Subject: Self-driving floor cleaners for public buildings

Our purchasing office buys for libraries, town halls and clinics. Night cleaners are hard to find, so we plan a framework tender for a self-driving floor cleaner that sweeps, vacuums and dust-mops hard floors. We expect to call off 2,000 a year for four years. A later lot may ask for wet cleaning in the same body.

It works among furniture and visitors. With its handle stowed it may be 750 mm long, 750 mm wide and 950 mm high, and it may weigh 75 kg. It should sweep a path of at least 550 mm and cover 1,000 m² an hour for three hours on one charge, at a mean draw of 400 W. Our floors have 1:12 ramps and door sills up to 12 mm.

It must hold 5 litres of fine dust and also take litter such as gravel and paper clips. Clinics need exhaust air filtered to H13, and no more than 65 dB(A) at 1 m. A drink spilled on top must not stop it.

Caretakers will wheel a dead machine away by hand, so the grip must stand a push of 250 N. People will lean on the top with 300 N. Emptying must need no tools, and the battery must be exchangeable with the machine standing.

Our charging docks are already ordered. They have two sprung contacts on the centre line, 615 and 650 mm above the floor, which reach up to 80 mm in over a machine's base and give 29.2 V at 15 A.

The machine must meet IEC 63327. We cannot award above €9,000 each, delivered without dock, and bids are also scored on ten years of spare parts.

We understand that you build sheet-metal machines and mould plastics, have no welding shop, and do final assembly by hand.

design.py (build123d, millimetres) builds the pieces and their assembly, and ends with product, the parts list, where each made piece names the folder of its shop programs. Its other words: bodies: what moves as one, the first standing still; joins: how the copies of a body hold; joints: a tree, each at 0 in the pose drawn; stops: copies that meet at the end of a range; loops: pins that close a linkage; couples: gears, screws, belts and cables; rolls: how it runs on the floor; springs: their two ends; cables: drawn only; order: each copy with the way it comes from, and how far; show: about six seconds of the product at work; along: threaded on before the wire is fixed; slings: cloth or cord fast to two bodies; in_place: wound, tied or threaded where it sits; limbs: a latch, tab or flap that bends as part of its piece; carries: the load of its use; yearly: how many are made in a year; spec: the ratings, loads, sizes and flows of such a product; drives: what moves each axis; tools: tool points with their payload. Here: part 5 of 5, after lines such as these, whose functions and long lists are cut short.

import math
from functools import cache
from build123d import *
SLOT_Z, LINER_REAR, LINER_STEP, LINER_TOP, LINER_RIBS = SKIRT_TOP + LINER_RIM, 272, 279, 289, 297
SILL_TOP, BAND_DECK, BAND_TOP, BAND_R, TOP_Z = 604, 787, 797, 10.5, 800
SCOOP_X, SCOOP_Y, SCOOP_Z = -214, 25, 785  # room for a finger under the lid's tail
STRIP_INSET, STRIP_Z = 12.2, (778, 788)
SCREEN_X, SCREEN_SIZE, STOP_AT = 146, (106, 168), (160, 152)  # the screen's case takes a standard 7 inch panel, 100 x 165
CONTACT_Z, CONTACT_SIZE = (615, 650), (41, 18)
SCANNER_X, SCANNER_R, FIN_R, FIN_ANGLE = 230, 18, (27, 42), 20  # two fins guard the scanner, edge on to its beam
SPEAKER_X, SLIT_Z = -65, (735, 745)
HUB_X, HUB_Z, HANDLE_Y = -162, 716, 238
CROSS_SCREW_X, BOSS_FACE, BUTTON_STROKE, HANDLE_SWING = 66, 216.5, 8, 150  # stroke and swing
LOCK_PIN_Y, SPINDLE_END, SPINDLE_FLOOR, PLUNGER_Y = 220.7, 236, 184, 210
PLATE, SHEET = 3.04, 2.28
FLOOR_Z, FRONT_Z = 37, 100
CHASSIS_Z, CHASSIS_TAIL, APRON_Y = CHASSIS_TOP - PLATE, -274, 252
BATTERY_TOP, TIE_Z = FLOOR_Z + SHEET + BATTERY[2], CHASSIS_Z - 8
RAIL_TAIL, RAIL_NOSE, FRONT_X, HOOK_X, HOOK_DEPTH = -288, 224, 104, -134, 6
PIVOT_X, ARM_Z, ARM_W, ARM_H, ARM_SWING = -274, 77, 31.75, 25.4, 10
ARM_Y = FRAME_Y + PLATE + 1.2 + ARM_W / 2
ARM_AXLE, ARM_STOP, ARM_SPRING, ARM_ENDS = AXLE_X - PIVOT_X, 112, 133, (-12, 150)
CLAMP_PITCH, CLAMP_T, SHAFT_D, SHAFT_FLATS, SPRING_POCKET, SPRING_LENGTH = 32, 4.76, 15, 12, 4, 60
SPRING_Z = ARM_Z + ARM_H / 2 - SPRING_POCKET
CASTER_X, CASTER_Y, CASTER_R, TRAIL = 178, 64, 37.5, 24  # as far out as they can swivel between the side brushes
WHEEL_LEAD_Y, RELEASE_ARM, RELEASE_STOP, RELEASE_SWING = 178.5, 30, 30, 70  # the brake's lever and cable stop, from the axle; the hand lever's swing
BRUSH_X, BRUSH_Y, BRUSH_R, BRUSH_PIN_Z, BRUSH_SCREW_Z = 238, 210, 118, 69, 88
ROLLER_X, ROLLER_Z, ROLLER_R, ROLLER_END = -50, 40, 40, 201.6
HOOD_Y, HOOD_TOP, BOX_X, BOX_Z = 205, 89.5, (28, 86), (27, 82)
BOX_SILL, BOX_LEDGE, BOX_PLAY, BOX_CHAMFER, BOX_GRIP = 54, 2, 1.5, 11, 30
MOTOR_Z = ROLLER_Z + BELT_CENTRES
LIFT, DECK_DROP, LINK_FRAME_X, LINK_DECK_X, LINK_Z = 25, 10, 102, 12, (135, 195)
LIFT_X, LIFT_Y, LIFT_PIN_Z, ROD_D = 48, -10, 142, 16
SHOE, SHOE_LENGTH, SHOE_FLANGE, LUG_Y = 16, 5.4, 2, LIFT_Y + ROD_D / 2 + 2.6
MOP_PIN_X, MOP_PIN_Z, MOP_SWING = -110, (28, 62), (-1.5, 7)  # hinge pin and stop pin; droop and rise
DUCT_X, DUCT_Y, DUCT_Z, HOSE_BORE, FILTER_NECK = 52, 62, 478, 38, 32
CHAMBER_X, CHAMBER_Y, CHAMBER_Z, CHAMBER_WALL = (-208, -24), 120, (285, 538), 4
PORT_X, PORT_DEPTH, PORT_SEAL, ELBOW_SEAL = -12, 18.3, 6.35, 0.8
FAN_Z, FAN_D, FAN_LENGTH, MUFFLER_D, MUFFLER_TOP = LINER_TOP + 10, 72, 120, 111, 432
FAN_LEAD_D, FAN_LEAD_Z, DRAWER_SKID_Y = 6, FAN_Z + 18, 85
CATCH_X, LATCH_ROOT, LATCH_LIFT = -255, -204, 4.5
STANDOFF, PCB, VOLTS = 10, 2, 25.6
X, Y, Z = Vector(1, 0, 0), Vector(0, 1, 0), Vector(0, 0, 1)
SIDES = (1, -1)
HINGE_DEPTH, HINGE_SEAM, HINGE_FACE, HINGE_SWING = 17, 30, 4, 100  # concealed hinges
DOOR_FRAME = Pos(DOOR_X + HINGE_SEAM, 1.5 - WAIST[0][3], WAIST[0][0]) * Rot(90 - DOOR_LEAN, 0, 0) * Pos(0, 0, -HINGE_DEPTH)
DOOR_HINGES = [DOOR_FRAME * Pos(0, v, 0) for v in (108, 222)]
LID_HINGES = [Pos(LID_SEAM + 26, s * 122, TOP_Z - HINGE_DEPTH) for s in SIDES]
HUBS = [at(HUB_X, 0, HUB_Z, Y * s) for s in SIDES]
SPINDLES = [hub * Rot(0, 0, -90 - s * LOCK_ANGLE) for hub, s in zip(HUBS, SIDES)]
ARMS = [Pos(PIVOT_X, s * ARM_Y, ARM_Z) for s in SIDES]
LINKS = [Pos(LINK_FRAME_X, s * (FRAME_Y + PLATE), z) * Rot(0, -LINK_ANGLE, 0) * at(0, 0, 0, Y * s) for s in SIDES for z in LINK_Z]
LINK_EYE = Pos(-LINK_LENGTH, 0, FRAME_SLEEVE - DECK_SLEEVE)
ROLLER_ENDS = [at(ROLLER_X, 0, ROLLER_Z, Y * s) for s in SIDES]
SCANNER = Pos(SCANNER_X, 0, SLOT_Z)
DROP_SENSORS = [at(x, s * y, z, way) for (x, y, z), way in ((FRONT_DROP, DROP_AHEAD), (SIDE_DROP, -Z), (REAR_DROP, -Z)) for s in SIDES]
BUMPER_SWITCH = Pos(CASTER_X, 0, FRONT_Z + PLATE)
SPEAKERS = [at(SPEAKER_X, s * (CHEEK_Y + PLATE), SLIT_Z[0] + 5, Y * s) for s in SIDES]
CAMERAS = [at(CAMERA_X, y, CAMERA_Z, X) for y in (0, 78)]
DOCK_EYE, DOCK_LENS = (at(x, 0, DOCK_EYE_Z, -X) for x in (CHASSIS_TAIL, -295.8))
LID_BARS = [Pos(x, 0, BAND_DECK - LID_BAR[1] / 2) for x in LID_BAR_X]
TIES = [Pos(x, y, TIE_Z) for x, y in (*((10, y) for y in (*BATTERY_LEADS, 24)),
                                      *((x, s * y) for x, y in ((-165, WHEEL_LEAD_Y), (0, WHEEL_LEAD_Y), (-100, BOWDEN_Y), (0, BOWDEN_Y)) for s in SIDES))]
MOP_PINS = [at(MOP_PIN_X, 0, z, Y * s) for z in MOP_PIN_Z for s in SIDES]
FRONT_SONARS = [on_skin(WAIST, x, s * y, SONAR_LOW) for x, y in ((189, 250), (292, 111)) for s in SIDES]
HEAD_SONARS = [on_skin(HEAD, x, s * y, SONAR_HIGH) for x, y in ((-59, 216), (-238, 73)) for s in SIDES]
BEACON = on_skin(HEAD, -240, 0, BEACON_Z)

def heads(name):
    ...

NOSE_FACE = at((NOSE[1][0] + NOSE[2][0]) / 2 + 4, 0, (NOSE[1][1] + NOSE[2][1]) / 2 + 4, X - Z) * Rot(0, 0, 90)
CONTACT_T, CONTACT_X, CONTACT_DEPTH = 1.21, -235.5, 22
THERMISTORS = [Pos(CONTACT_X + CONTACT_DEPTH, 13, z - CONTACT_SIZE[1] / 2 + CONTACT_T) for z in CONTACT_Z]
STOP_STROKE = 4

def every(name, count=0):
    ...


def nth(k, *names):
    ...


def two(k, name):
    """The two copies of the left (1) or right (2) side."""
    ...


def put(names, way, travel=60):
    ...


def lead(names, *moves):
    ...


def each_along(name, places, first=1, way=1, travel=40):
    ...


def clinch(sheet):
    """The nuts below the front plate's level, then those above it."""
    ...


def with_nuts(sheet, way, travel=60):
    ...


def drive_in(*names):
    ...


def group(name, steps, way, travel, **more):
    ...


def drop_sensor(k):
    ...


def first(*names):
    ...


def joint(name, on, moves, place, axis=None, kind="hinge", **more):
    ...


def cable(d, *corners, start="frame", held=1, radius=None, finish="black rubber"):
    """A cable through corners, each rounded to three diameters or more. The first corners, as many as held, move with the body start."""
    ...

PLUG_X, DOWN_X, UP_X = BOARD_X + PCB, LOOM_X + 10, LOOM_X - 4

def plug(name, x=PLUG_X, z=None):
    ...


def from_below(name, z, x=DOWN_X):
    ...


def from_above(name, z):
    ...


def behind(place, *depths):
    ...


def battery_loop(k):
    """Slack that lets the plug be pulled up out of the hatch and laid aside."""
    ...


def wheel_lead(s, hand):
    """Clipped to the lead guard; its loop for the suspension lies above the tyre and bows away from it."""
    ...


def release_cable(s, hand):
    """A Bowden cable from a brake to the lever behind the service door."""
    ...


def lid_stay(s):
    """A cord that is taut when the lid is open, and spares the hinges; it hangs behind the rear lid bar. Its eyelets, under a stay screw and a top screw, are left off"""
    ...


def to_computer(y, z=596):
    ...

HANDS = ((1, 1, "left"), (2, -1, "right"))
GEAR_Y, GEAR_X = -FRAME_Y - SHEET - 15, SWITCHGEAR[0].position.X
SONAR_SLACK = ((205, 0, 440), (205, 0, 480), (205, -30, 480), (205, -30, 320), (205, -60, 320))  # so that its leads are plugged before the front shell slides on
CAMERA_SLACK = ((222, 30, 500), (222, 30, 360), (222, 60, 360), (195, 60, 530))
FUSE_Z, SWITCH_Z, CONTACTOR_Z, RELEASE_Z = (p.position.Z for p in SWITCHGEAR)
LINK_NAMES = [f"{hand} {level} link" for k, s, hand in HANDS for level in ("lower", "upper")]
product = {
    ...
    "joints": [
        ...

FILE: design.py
        joint("door", "frame", "door", DOOR_HINGES[0], DOOR_FRAME.y_axis.direction, range=[0, HINGE_SWING], holds_by=["Hinge base-1", "Hinge neck-1"]),
        joint("lid", "frame", "lid", LID_HINGES[0], Y, range=[0, HINGE_SWING], holds_by=["Hinge base-3", "Hinge neck-3"]),
    ],
    "limbs": [{"name": "latch", "of": "Drawer latch-1", "box": [[-300, -25, 255], [LATCH_ROOT, 25, 290]], "at": [LATCH_ROOT, 0, CHAMBER_Z[0] - 1.5], "axis": [0, 1, 0], "range": [0, LATCH_LIFT]}],
    "stops": [
        *({"joint": f"{hand} suspension", "at": end, "between": [f"Arm stop screw-{k}", f"{hand.title()} rail-1"]} for k, s, hand in HANDS for end in (-ARM_SWING, 0)),
        *({"joint": "float", "at": end, "between": ["Lift shoe-1", "Deck carrier-1"]} for end in (0, DECK_DROP + LIFT)),
        *({"joint": "mop", "at": end, "between": ["Mop plate-1", "Mop pin-3"]} for end in MOP_SWING),
        *({"joint": f"{hand} button", "at": end, "between": nth(k, "Lock pin", "Handle spindle")} for k, s, hand in HANDS for end in (0, BUTTON_STROKE)),
        *({"joint": name, "at": end, "between": nth(k, "Hinge neck", "Hinge base")} for name, k in (("door", 1), ("lid", 3)) for end in (0, HINGE_SWING)),
        *({"joint": "handle", "at": end, "between": ["Handle knuckle-1", "Lock pin-1"]} for end in (0, HANDLE_SWING)),
        *({"joint": "stop button", "at": end, "between": ["Stop button-1", "Stop switch-1"]} for end in (0, STOP_STROKE)),
        *({"joint": "brake release", "at": end, "between": ["Release lever-1", "Release base-1"]} for end in (0, RELEASE_SWING)),
    ],
    "loops": [
        *({"between": [name, "deck"], "at": list((place * LINK_EYE).position), "axis": [0, 1, 0]} for name, place in zip(LINK_NAMES[1:], LINKS[1:])),
        {"between": ["lift shoe", "lift rod"], "type": "slot", "at": [LIFT_X, LUG_Y, LIFT_PIN_Z], "axis": [0, 1, 0], "along": [1, 0, 0]},
    ],
    "couples": [{"follows": "roller rotor", "drive": "roller", "between": ["Motor pulley-1", "Roller pulley-1"], "belt": "Belt-1"}],
    "slings": [["Hose-1", "frame", "deck"]],  # a stretch hose, which shortens as the deck rises and carries nothing
    "springs": [
        *({"copy": f"Wheel spring-{k}", "from": [f"{hand} arm", [PIVOT_X + ARM_SPRING, s * ARM_Y, SPRING_Z]], "to": ["frame", [PIVOT_X + ARM_SPRING, s * ARM_Y, SPRING_Z + SPRING_LENGTH]]} for k, s, hand in HANDS),
        *({"copy": f"Lock spring-{k}", "from": ["frame", [HUB_X, s * SPINDLE_FLOOR, HUB_Z]], "to": [f"{hand} button", [HUB_X, s * PLUNGER_Y, HUB_Z]]} for k, s, hand in HANDS),
    ],
    "rolls": {"along": [1, 0, 0], "wheels": [w for k, s, hand in HANDS for w in ([f"{hand} wheel", f"Tyre-{k}"], [f"{hand} caster", f"Caster wheel-{k}"], [f"{hand} gauge wheel", f"Gauge wheel-{k}"])]},
    "drives": [
        *({"joint": f"{hand} wheel", "by": nth(k, "Hub stator", "Hub rotor"), "rated": 6.5, "peak": 15, "speed": 980, "brake": True} for k, s, hand in HANDS),
        *({"joint": f"{hand} brush", "by": nth(k, "Brush gearmotor", "Gearmotor shaft"), "rated": 0.7, "peak": 1.5, "speed": 900} for k, s, hand in HANDS),
        {"joint": "roller", "by": ["Roller motor-1", "Roller rotor-1"], "rated": 0.75, "peak": 1.8, "speed": 7200},
        {"joint": "lift", "by": ["Lift actuator-1", "Lift rod-1"], "rated": 250, "peak": 300, "speed": 10, "brake": True},
        {"joint": "fan", "by": ["Fan-1", "Fan impeller-1"], "rated": 0.05, "peak": 0.07, "speed": 300000},
        {"joint": "scanner", "by": ["Scanner base-1", "Scanner head-1"], "rated": 0.005, "peak": 0.01, "speed": 3600},
    ],
    "tools": [{"on": "Debris box-1", "at": [sum(BOX_X) / 2, 0, BOX_Z[0]], "payload_kg": 1}, {"on": "Dust chamber-1", "at": [sum(CHAMBER_X) / 2, 0, CHAMBER_Z[0]], "payload_kg": 4}],
    # Rails
    #   battery   25.6 V, 50 A fuse: battery, main fuse, main switch, power board "supply"; its minus comes to the same socket
    #   motors    25.6 V, 30 A at full power, 58 A for a second with all peaks at once: from the power board's "motor bus" socket through the contactor and back.
    #             A relay precharges it through 10 ohm, and the controller reads its voltage before it closes the contactor and after it opens it
    #   logic     25.6 V, 3.4 A, 7.5 A fuse: through a diode each from the battery and from the dock, which so wakes a flat robot
    #   12 V 5 A  converter on the power board: the computer and all on its ports, 3.8 A
    #   5 V 3 A   converter on the control board: its controller, sonars, drop sensors, dock beacon, light strip
    #   charge    29.2 V, 15 A: contacts, 30 A relay and 20 A fuse on the power board; dead until the control board confirms docking, and cut when a contact passes 60 C
    # Loads
    #   hub motors (own driver and encoder, 15 A peak), fan (own driver, 13 A), roller motor (own driver and Hall sensors, 9 A peak): a fused socket each, with CAN and enable in the same cable
    #   wheel brakes (0.33 A each, spring-applied): in the hub motors' cables, from the enable line to a driver on the control board
    #   stop button: one contact feeds the coils of contactor and precharge relay, the other the enable line and the brakes
    #   safety edge: two contacts of its switch lie in the returns of the contactor's coil and of the brakes, so a touch stops the robot without the controller; the third tells the controller
    #   brake release: a lever behind the service door frees both brakes by Bowden cables, with no power; its switch bars driving
    #   side brushes and lift (limited to 1.3 A): H-bridges on the control board; a motor whose Hall pulses stop for 0.2 s is jammed, and is switched off; the lift's limit switches are inside it
    #   sonars, drop sensors (a lead each, plugged at both ends), contact thermistors, battery data, both stop monitors: inputs of the control board
    #   scanner, four cameras, screen, speakers: USB and audio ports of the computer
    # Speeds that the controller allows
    #   0.8 m/s at most, so that it stops short of a stair
    #   0.5 m/s over a sill, which the same sensors see; 0.2 m/s in reverse, and within 0.5 m of anything that scanner, cameras or sonars find
    "cables": [
        cable(7, *battery_loop(0), (DOWN_X, -92, TIE_Z - 12), (DOWN_X, -92, FUSE_Z - 25), (DOWN_X, GEAR_Y, FUSE_Z), (GEAR_X + 25, GEAR_Y, FUSE_Z), finish="red rubber"),
        cable(7, *battery_loop(1), *from_below("supply", TIE_Z - 12)),
        cable(4, *battery_loop(2), *from_below("battery data", TIE_Z, UP_X)),
        cable(7, (GEAR_X, GEAR_Y, FUSE_Z - 13), (GEAR_X, GEAR_Y, SWITCH_Z + 25), finish="red rubber"),
        cable(7, (GEAR_X + 25, GEAR_Y, SWITCH_Z), (160, GEAR_Y, SWITCH_Z), plug("supply", 160), plug("supply"), finish="red rubber"),
        *(cable(7, (GEAR_X + 25, GEAR_Y, z), (160, GEAR_Y, z), plug("motor bus", 160), plug("motor bus"), finish="red rubber") for z in (CONTACTOR_Z - 12, CONTACTOR_Z + 2)),
        cable(4, (GEAR_X + 25, GEAR_Y, CONTACTOR_Z + 15), (168, GEAR_Y, CONTACTOR_Z + 15), plug("coil", 168), plug("coil")),
        *(run(s, hand) for run in (wheel_lead, release_cable) for k, s, hand in HANDS),
        cable(3, (GEAR_X + 25, GEAR_Y, RELEASE_Z), (156, GEAR_Y, RELEASE_Z), plug("release", 156), plug("release")),
        *(cable(4, (BRUSH_X - 18, s * BRUSH_Y, 188), (195, s * BRUSH_Y, 188), (UP_X, s * 165, 196), *from_below(f"{hand} brush", 196, UP_X)) for k, s, hand in HANDS),
        cable(6, (ROLLER_X, HOOD_Y - 95, MOTOR_Z), (ROLLER_X, 60, MOTOR_Z), (ROLLER_X, 24, 170), (ROLLER_X, 24, TIE_Z), *from_below("roller", TIE_Z), start="deck"),
        cable(4, (LIFT_X + 21, LIFT_Y, 226), *from_below("lift", 226)),
        cable(FAN_LEAD_D, (DUCT_X, FAN_D / 2 - DUCT_Y, FAN_LEAD_Z), (DUCT_X, 20, FAN_LEAD_Z), *((x, 20, LINER_TOP + 4) for x in (105, DOWN_X)), plug("fan", DOWN_X), plug("fan")),
        *(cable(3, *behind(DROP_SENSORS[k - 1], 9, 50), (190, s * 120, 440), plug(f"drop {k}", 155), plug(f"drop {k}")) for k, s, hand in HANDS),
        *(cable(3, *behind(DROP_SENSORS[k + 1], 9, 58), (155, s * 200, 161), *from_below(f"drop {k + 2}", 161, 155)) for k, s, hand in HANDS),
        *(cable(3, *behind(DROP_SENSORS[k + 3], 9, 36), (-200, s * 204, TIE_Z - 4), (80, s * 200, TIE_Z - 4), (130, s * 200, 204), (155, s * 200, 204),
                *from_below(f"drop {k + 4}", 204, 155)) for k, s, hand in HANDS),
        cable(5, BUMPER_SWITCH.position + (-10, 17, 24), *from_below("bumper", 200, CASTER_X - 10)),
        cable(4, *(BUMPER_SWITCH.position + p for p in ((10, 0, 24), (10, 0, 50), (75, 0, 50))), (301, 0, FRONT_Z + PLATE + 3), finish="clear"),  # the safety edge's air tube
        *(cable(3, *behind(p, 20, 40), (205, p.position.Y * 0.5, 400), *SONAR_SLACK, plug("front sonar", 190), plug("front sonar")) for p in FRONT_SONARS),
        *(cable(3, *behind(p, 20, 90), (0, p.position.Y / 2, 640), (60, -68, 640), *from_above("head sonar", 640)) for p in HEAD_SONARS),
        cable(4, SCANNER.position, (SCANNER_X, 0, 220), (UP_X, 4, 220), (UP_X, 4, 596), *to_computer(4)),
        cable(4, DOCK_EYE.position - X * 8 + Z * 12, *((x, y, TIE_Z) for x, y in ((CHASSIS_TAIL - 8, 0), (CHASSIS_TAIL - 8, 95), (-250, 169), (90, 169))),
              (125, 169, 202), (UP_X, 169, 202), (UP_X, 52, 202), (UP_X, 52, 596), *to_computer(52)),
        cable(4, *behind(NOSE_FACE, 20, 42), *CAMERA_SLACK, (UP_X, -30, 545), (UP_X, -30, 596), *to_computer(-30)),
        cable(5, plug("computer"), plug("computer", UP_X), plug("computer", UP_X, 596), *to_computer(28)),
        cable(4, plug("data"), plug("data", UP_X), plug("data", UP_X, 596), *to_computer(-8)),
        cable(6, plug("power link"), plug("power link", 156), plug("control link", 156), plug("control link")),
        *(cable(4, c.position + X * 12 + Z * 12.5, c.position + X * 12 + Z * 34, c.position - X * 70 + Z * 34, *to_computer(y, 604)) for c, y in zip(CAMERAS, (-18, 40))),
        cable(5, (SCREEN_X - 20, -35, TOP_Z - 20), (SCREEN_X - 20, -35, 700), *to_computer(-42, 604)),

        *(cable(3, p.position + Y * s * 12 - Z * 14, p.position + Y * s * 12 - Z * 60, (SPEAKER_X, s * 100, 680), (95, s * 90, 660), *to_computer(s * 54, 608)) for p, s in zip(SPEAKERS, SIDES)),
        cable(5, (*STOP_AT, TOP_Z - 42), (*STOP_AT, 690), *from_above("stop", 620)),
        cable(3, (-224.5, SCOOP_Y + 12, STRIP_Z[0]), (-224.5, SCOOP_Y + 12, 735), (0, 66, 735), *from_above("light", 680)),
        cable(3, *behind(BEACON, 12, 60), (0, 0, 700), *from_above("beacon", 660)),
        *(cable(5, (CONTACT_X + CONTACT_DEPTH, 0, z + 8.4), (-170, 0, z + 8.4), (-120, -22, z + 15), *from_above("charge", z + 15), finish=colour) for z, colour in zip(CONTACT_Z, ("black rubber", "red rubber"))),
        *(cable(2, p.position + Z * 2, p.position + (40, 0, 2), (-120, -12, p.position.Z + 34), (0, -12, p.position.Z + 34), *from_above("contact heat", 650)) for p in THERMISTORS),
        *(lid_stay(s) for s in SIDES),
    ],
    "order": [
        *clinch("Left rail"), put("Pivot shaft-1", -Y), *with_nuts("Right rail", -Y),
        *with_nuts("Front plate", -Z), *drive_in("Front plate screw", "Beam screw"),
        *(step for k, s, hand in HANDS for step in (put(nth(k, "Caster plate", "Caster fork", "Caster wheel"), -Z), put(nth(k, "Brush gearmotor", "Gearmotor shaft"), Z))),
        *(step for k, s, hand in HANDS for step in group(f"{hand} side sensor", [first(f"Sensor arm-{k}"), *drop_sensor(k + 2)], Z, 40)), *drive_in("Sensor arm screw"),
        put("Bumper switch-1", Z), *drive_in("Caster screw", "Gearmotor screw", "Bumper screw"), put("Safety edge-1", X, 170),
        *(step for k, s, hand in HANDS for step in (
            put(nth(k, "Anti-tip axle", "Anti-tip wheel"), Y * s, 20),
            *group(f"{hand} driver", [first(f"Brush driver-{k}"), put(f"Brush pin-{k}", Y)], -Z, 40), put(f"Set screw-{k}", X, 20),
            put(nth(k, "Spring buffer", "Buffer stud"), -Z, 30), put(f"Wheel spring-{k}", -Z, 90),
            # the arm slides on hanging clear of the free spring, and is then the lever that compresses it until the stop screw is in
            *group(f"{hand} wheel unit", [first(f"Wheel arm-{k}"), put(f"Arm bush-{2 * k - 1}", Y), put(f"Arm bush-{2 * k}", -Y), put(nth(k, "Hub stator", "Hub rotor", "Tyre"), -Z),
                                          put(f"Shaft clamp-{k}", -Z), put(two(k, "Clamp screw"), -Z),
                                          put(f"Lead guard-{k}", Z), put(two(k, "Lead guard screw"), Z), put(two(k, "Edge clip"), Z, 20)], Y * s, 80,
                   turn={"at": list(ARMS[k - 1].position), "axis": list(Y), "angle": 15}),
            put(f"Arm clip-{k}", -X, 30))),
        *drive_in("Arm stop screw"), lead("Battery tray-1", X * (HOOK_DEPTH + 0.5), -Z * 60), *drive_in("Tray screw"),
        *(step for k, s, hand in HANDS for step in (
            put(f"Tail leg-{k}", Y * s, 90), put(two(k, "Tail leg screw"), Z, 10),
            *drop_sensor(k + 4), put(nth(k, "Tail axle", "Tail wheel"), Y * s, 20))),
        *group("cleaning deck", [
            first("Roller hood-1"), put(nth(1, "Floor lip", "Inlet flap"), Y, 420),
            *group("roller drive", [
                first("Bearing housing-1"), put(nth(2, "Bearing outer", "Bearing inner"), -Y), put(nth(1, "Bearing outer", "Bearing inner"), -Y), put("Drive stub-1", -Y), put("Roller pin-1", Z),
                put("Drive plate-1", -Y), put("Side lip-1", -Y), *drive_in("Housing screw", "Left lip screw"), put(["Roller motor-1", "Roller rotor-1"], -Y), *drive_in("Motor screw"), put("Roller pulley-1", Y),
                put("Pulley set screw-1", Z, 25), put("Motor pulley-1", Y), put("Set screw-3", Z, 20),
                {"put": ["Belt-1"], "in_place": "wound"}], Y, 60),  # an endless belt, slipped on with the motor slack in its slots
            *with_nuts("Access plate", -Y), *drive_in("Hood screw"), put("Belt guard-1", Y), *with_nuts("Deck carrier", Z), put("Hose spigot-1", Z), put(every("Mop pin", 4)[2:], -X, 20),
            *drive_in("Guard screw", "Carrier screw", "Spigot screw", "Mop stop screw"), *(put(nth(k, "Gauge axle", "Gauge wheel"), Y * s, 20) for k, s, hand in HANDS),
            *group("hose", [first("Hose-1"), put("Hose clip-1", -Z, 30), put("Hose clip-2", Z, 30)], Z, 40)], -Z, 450),
        *each_along("Lift link", LINKS), *each_along("Frame sleeve", LINKS), *each_along("Deck sleeve", LINKS), *drive_in("Frame pivot screw", "Deck pivot screw"),
        {"group": "lower deck", "steps": [*clinch("Chassis plate"), put(every("Cable tie", len(TIES)), -Z), *group("actuator", [first("Lift actuator-1", "Lift rod-1"), put("Lift pin-1", Y, 30), put("Lift shoe-1", Y, 10)], -Z, 60),
                                          put("Dock camera-1", -X), *drive_in("Actuator screw", "Dock camera screw")]},
        lead("@lower deck", -Y * 6, Z * 330),  # its last move slides the shoe into the lug
        *drive_in("Chassis screw"), *group("skirt", [first("Skirt-1"), put("Dock window-1", X), put("Dock lens-1", -X)], Z, 420),
        put("Slot liner-1", Z, 210), put(["Scanner base-1", "Scanner head-1"], Z), *drive_in("Liner screw", "Slot screw", "Scanner screw"), put(every("Skirt screw"), Z),
        put("Fan mount-1", Z), put(["Fan-1", "Fan impeller-1"], Z), put("Fan mount-2", Z), *group("muffler", [first("Muffler-1"), put("Muffler lining-1", -Z, 160)], Z, 160), *drive_in("Muffler screw"),
        *group("tower", [*clinch("Bulkhead"), put(every("Port gasket", 2), -X), put(every("Elbow gasket", 2), X), *with_nuts("Left tower", Y), *with_nuts("Right tower", -Y),
                         *drive_in("Bulkhead screw"), put(every("Drawer runner", 2), -X, 150), *drive_in("Runner screw")], Z, 220),
        *drive_in("Tower screw"), *drop_sensor(1), *drop_sensor(2),
        put(nth(1, "Main fuse", "Main switch", "Contactor"), -Y), put(nth(1, "Release base", "Release lever"), -Y), *drive_in("Switchgear screw"),
        put(every("Duct elbow", 2), Z, 150), *drive_in("Elbow screw"),
        *group("boards", [*clinch("Board panel"), put(every("Standoff", 12), -X, 20), put(["Power board-1", "Control board-1"], X), *drive_in("Board screw")], X, 200),
        *drive_in("Board panel screw"), *with_nuts("Head plate", Z), *drive_in("Head plate screw"),
        *group("tray", [first("Head tray-1"), put(every("Shell insert", 2), -Z, 10)], Z, 60), *drive_in("Head tray screw"),
        *with_nuts("Left cheek", Z), *with_nuts("Right cheek", Z), put(nth(1, "Computer", "Camera mast"), Z),
        *drive_in("Cheek screw", "Computer screw", "Mast screw"), put(every("Antenna", 2), Z, 20), put(nth(1, "Depth camera", "Colour camera"), X), put(nth(1, "Camera gasket", "Lens gasket"), X),
        *each_along("Speaker", SPEAKERS), put(every("Lid bar", len(LID_BARS)), Z), *drive_in("Camera screw", "Speaker screw", "Lid bar screw"),
        *group("rear head", [
            first("Head shell-1"), put("Contact block-1", X), put(every("Charging contact", 2), -X), put(every("Contact thermistor", 2), X),
            put("Left hub boss-1", Y), put("Right hub boss-1", -Y),
            *each_along("Dock beacon", [BEACON], way=-1), *each_along("Sonar bezel", HEAD_SONARS, 5), *each_along("Sonar", HEAD_SONARS, 5, -1)], -X, 260),
        *drive_in("Head screw"),
        *(step for k, s, hand in HANDS for step in group(f"{hand} lock", [
            first(f"Handle spindle-{k}"), put(f"Lock spring-{k}", Y * s), put(f"Lock plunger-{k}", Y * s), put(f"Lock pin-{k}", SPINDLES[k - 1].y_axis.direction)], Y * s, 90)),
        *each_along("Spindle screw", heads("Spindle screw"), travel=100), lead("Window sill-1", Z * 12, X * 280), *drive_in("Band screw"), put("Window-1", X, 280),
        *group("top", [first("Top cap-1"), put("Seam seal-1", Z), *group("screen", [first("Screen-1"), put("Screen gasket-1", Z)], -Z, 60),
                       put(["Stop switch-1", "Stop button-1"], Z), put("Stop ring nut-1", -Z),
                       *(put(nth(k, "Hinge base", "Hinge neck"), -Z) for k in (3, 4)), *drive_in("Screen screw", "Lid hinge screw"), put("Top lid-1", Z), put("Push label-1", Z, 20), *drive_in("Lid screw", "Stay screw"),
                       *group("band", [first("Light band-1"), put("Light strip-1", -Z)], -Z, 80), *drive_in("Cap screw")], Z, 80),
        put(every("Top screw"), Z, 12),  # the lid stands open for these, and the whole top comes off with them
        # the boards lie open until every lead is plugged; the front shell's screws are reached through the door and the drawer's bay
        *group("front body", [
            first("Front shell-1"), put("Door post-1", Y), *group("nose", [first("Camera hood-1"), put("Floor camera-1", -X)], X, 60),
            *each_along("Sonar bezel", FRONT_SONARS), *each_along("Sonar", FRONT_SONARS, way=-1),
            *(put(nth(k, "Hinge base", "Hinge neck"), -DOOR_FRAME.z_axis.direction) for k in (1, 2)), *drive_in("Door hinge screw"),
            put("Service door-1", DOOR_FRAME.z_axis.direction), *drive_in("Door screw")], X, 330),
        *drive_in("Front shell screw"),
        *(step for k, s, hand in HANDS for step in group(f"{hand} knuckle", [first(f"Handle knuckle-{k}"), put(f"Cross nut-{k}", -Y * s)], Y * s, 60)),
        *each_along("Wave washer", HUBS), *each_along("Handle circlip", HUBS), *each_along("Handle button", HUBS),
        *group("loop", [first("Handle tube-1"), put("Handle grip-1", X)], X, 450), *drive_in("Cross screw"),  # the grip comes moulded on the tube
        *group("roller", [first("Roller core-1"), put("Roller bristles-1", Y, 420), *each_along("Roller plug", ROLLER_ENDS)], -Y, 520),
        {"group": "box", "steps": [first("Debris box-1"), put("Box seal-1", -Y, 40)]}, lead("@box", Z * (BOX_LEDGE + 0.3), -Y * 520),
        *group("roller cover", [first("Idle stub-1"), put("Roller pin-2", Z), put(nth(3, "Bearing outer", "Bearing inner"), -Y),
                                *group("end cover", [first("End cover-1"), put("Tolerance ring-1", Y), put("Side lip-2", Y), *drive_in("Right lip screw")], -Y, 30)], -Y, 120),
        put("Thumb screw-1", -Y, 20), *group("panel", [first("Service panel-1"), put(every("Panel magnet", 4), Y, 20)], -Y, 80),
        *(step for k, s, hand in HANDS for step in group(f"{hand} side brush", [first(f"Brush hub-{k}"), put(f"Brush magnet-{k}", Z), put(f"Side bristles-{k}", -Z)], -Z, 80)),
        # the battery goes in and out through the drawer's bay, with the robot standing
        lead("Battery-1", Z * 240, -X * 260), lead("Battery plug-1", Z * 80, -X * 260),
        *group("battery cover", [first("Battery cover-1"), put(every("Battery pad", 2), -Z, 20)], Z, 60), put("Battery hatch-1", Z), put(every("Hatch screw"), Z),
        *group("mop", [first("Mop plate-1"), put(nth(1, "Hook tape", "Loop tape"), -Z), put("Mop cloth-1", -Z), *each_along("Mop pin", MOP_PINS[:2])], -Z, 80), *drive_in("Mop hinge screw"),
        *group("drawer", [
            first("Dust chamber-1"), put("Drawer latch-1", -Z), *drive_in("Latch screw"), put("Drawer strut-1", -X),
            lead("Dust bag-1", -X * 8, Z * 260), lead(["Filter-1", "Filter sleeve-1"], -X * 14, Z * 130),
            *group("cover", [first("Chamber cover-1"), put("Cover gasket-1", -Z)], Z, 40),
            *group("fascia", [first("Drawer shell-1"), put("Pull bar-1", -Y), put("Left pull-1", -Y), put("Right pull-1", Y), put("Port cover-1", -X),
                              *group("flap", [first("Filler flap-1"), put("Pull bar-2", Y)], -Y, 60)], -X, 300),
            *drive_in("Drawer screw")], -X, 320),
    ],
    "show": [
        {"move": {"lift": LIFT, "float": 0, "scanner": 360}, "seconds": 1},
        {"move": {"lift": 0, "float": 0, "scanner": 720}, "seconds": 1},
        {"move": {"lift": -DECK_DROP, "float": DECK_DROP, "scanner": 900}, "seconds": 0.4},
        {"move": {"roll": 700, "left brush": -1080, "right brush": 1080, "roller": -2160, "fan": 3600, "scanner": 2160}, "seconds": 2.5, "steady": True},
        {"move": {"left button": BUTTON_STROKE, "right button": BUTTON_STROKE, "latch": LATCH_LIFT}, "seconds": 0.3},
        {"move": {"handle": HANDLE_SWING}, "seconds": 1.2},
        {"move": {"drawer": 110, "door": HINGE_SWING, "lid": HINGE_SWING, "left button": 0, "right button": 0}, "seconds": 1.2},
    ],
    "carries": [{"on": ["Dust chamber-1"], "newtons": 40}],
    "spec": {
        "grams": 66000,
        "size": [None, None, 819], "volts": VOLTS, "watts": 400, "run_hours": 3,  # the mean while cleaning, from 1280 Wh
        # from the roller hood into the bag, and from inside the filter to the room behind the vents
        "flows": [{"of": "air", "bar": 0.1, "in": [DUCT_X, DUCT_Y, HOOD_TOP + 2], "out": [PORT_X - 20, DUCT_Y, DUCT_Z], "bore": 30},
                  {"of": "air", "bar": 0.1, "in": [PORT_X - 15, -DUCT_Y, DUCT_Z], "out": [DUCT_X, -DUCT_Y, FAN_Z - 5], "bore": 8}],
        # a push on the grip, and someone who leans on the top
        "loads": [{"on": "Handle grip-1", "newtons": 250, "way": [1, 0, 0]}, {"on": "Top lid-1", "newtons": 300, "way": [0, 0, -1]}],
    },
}
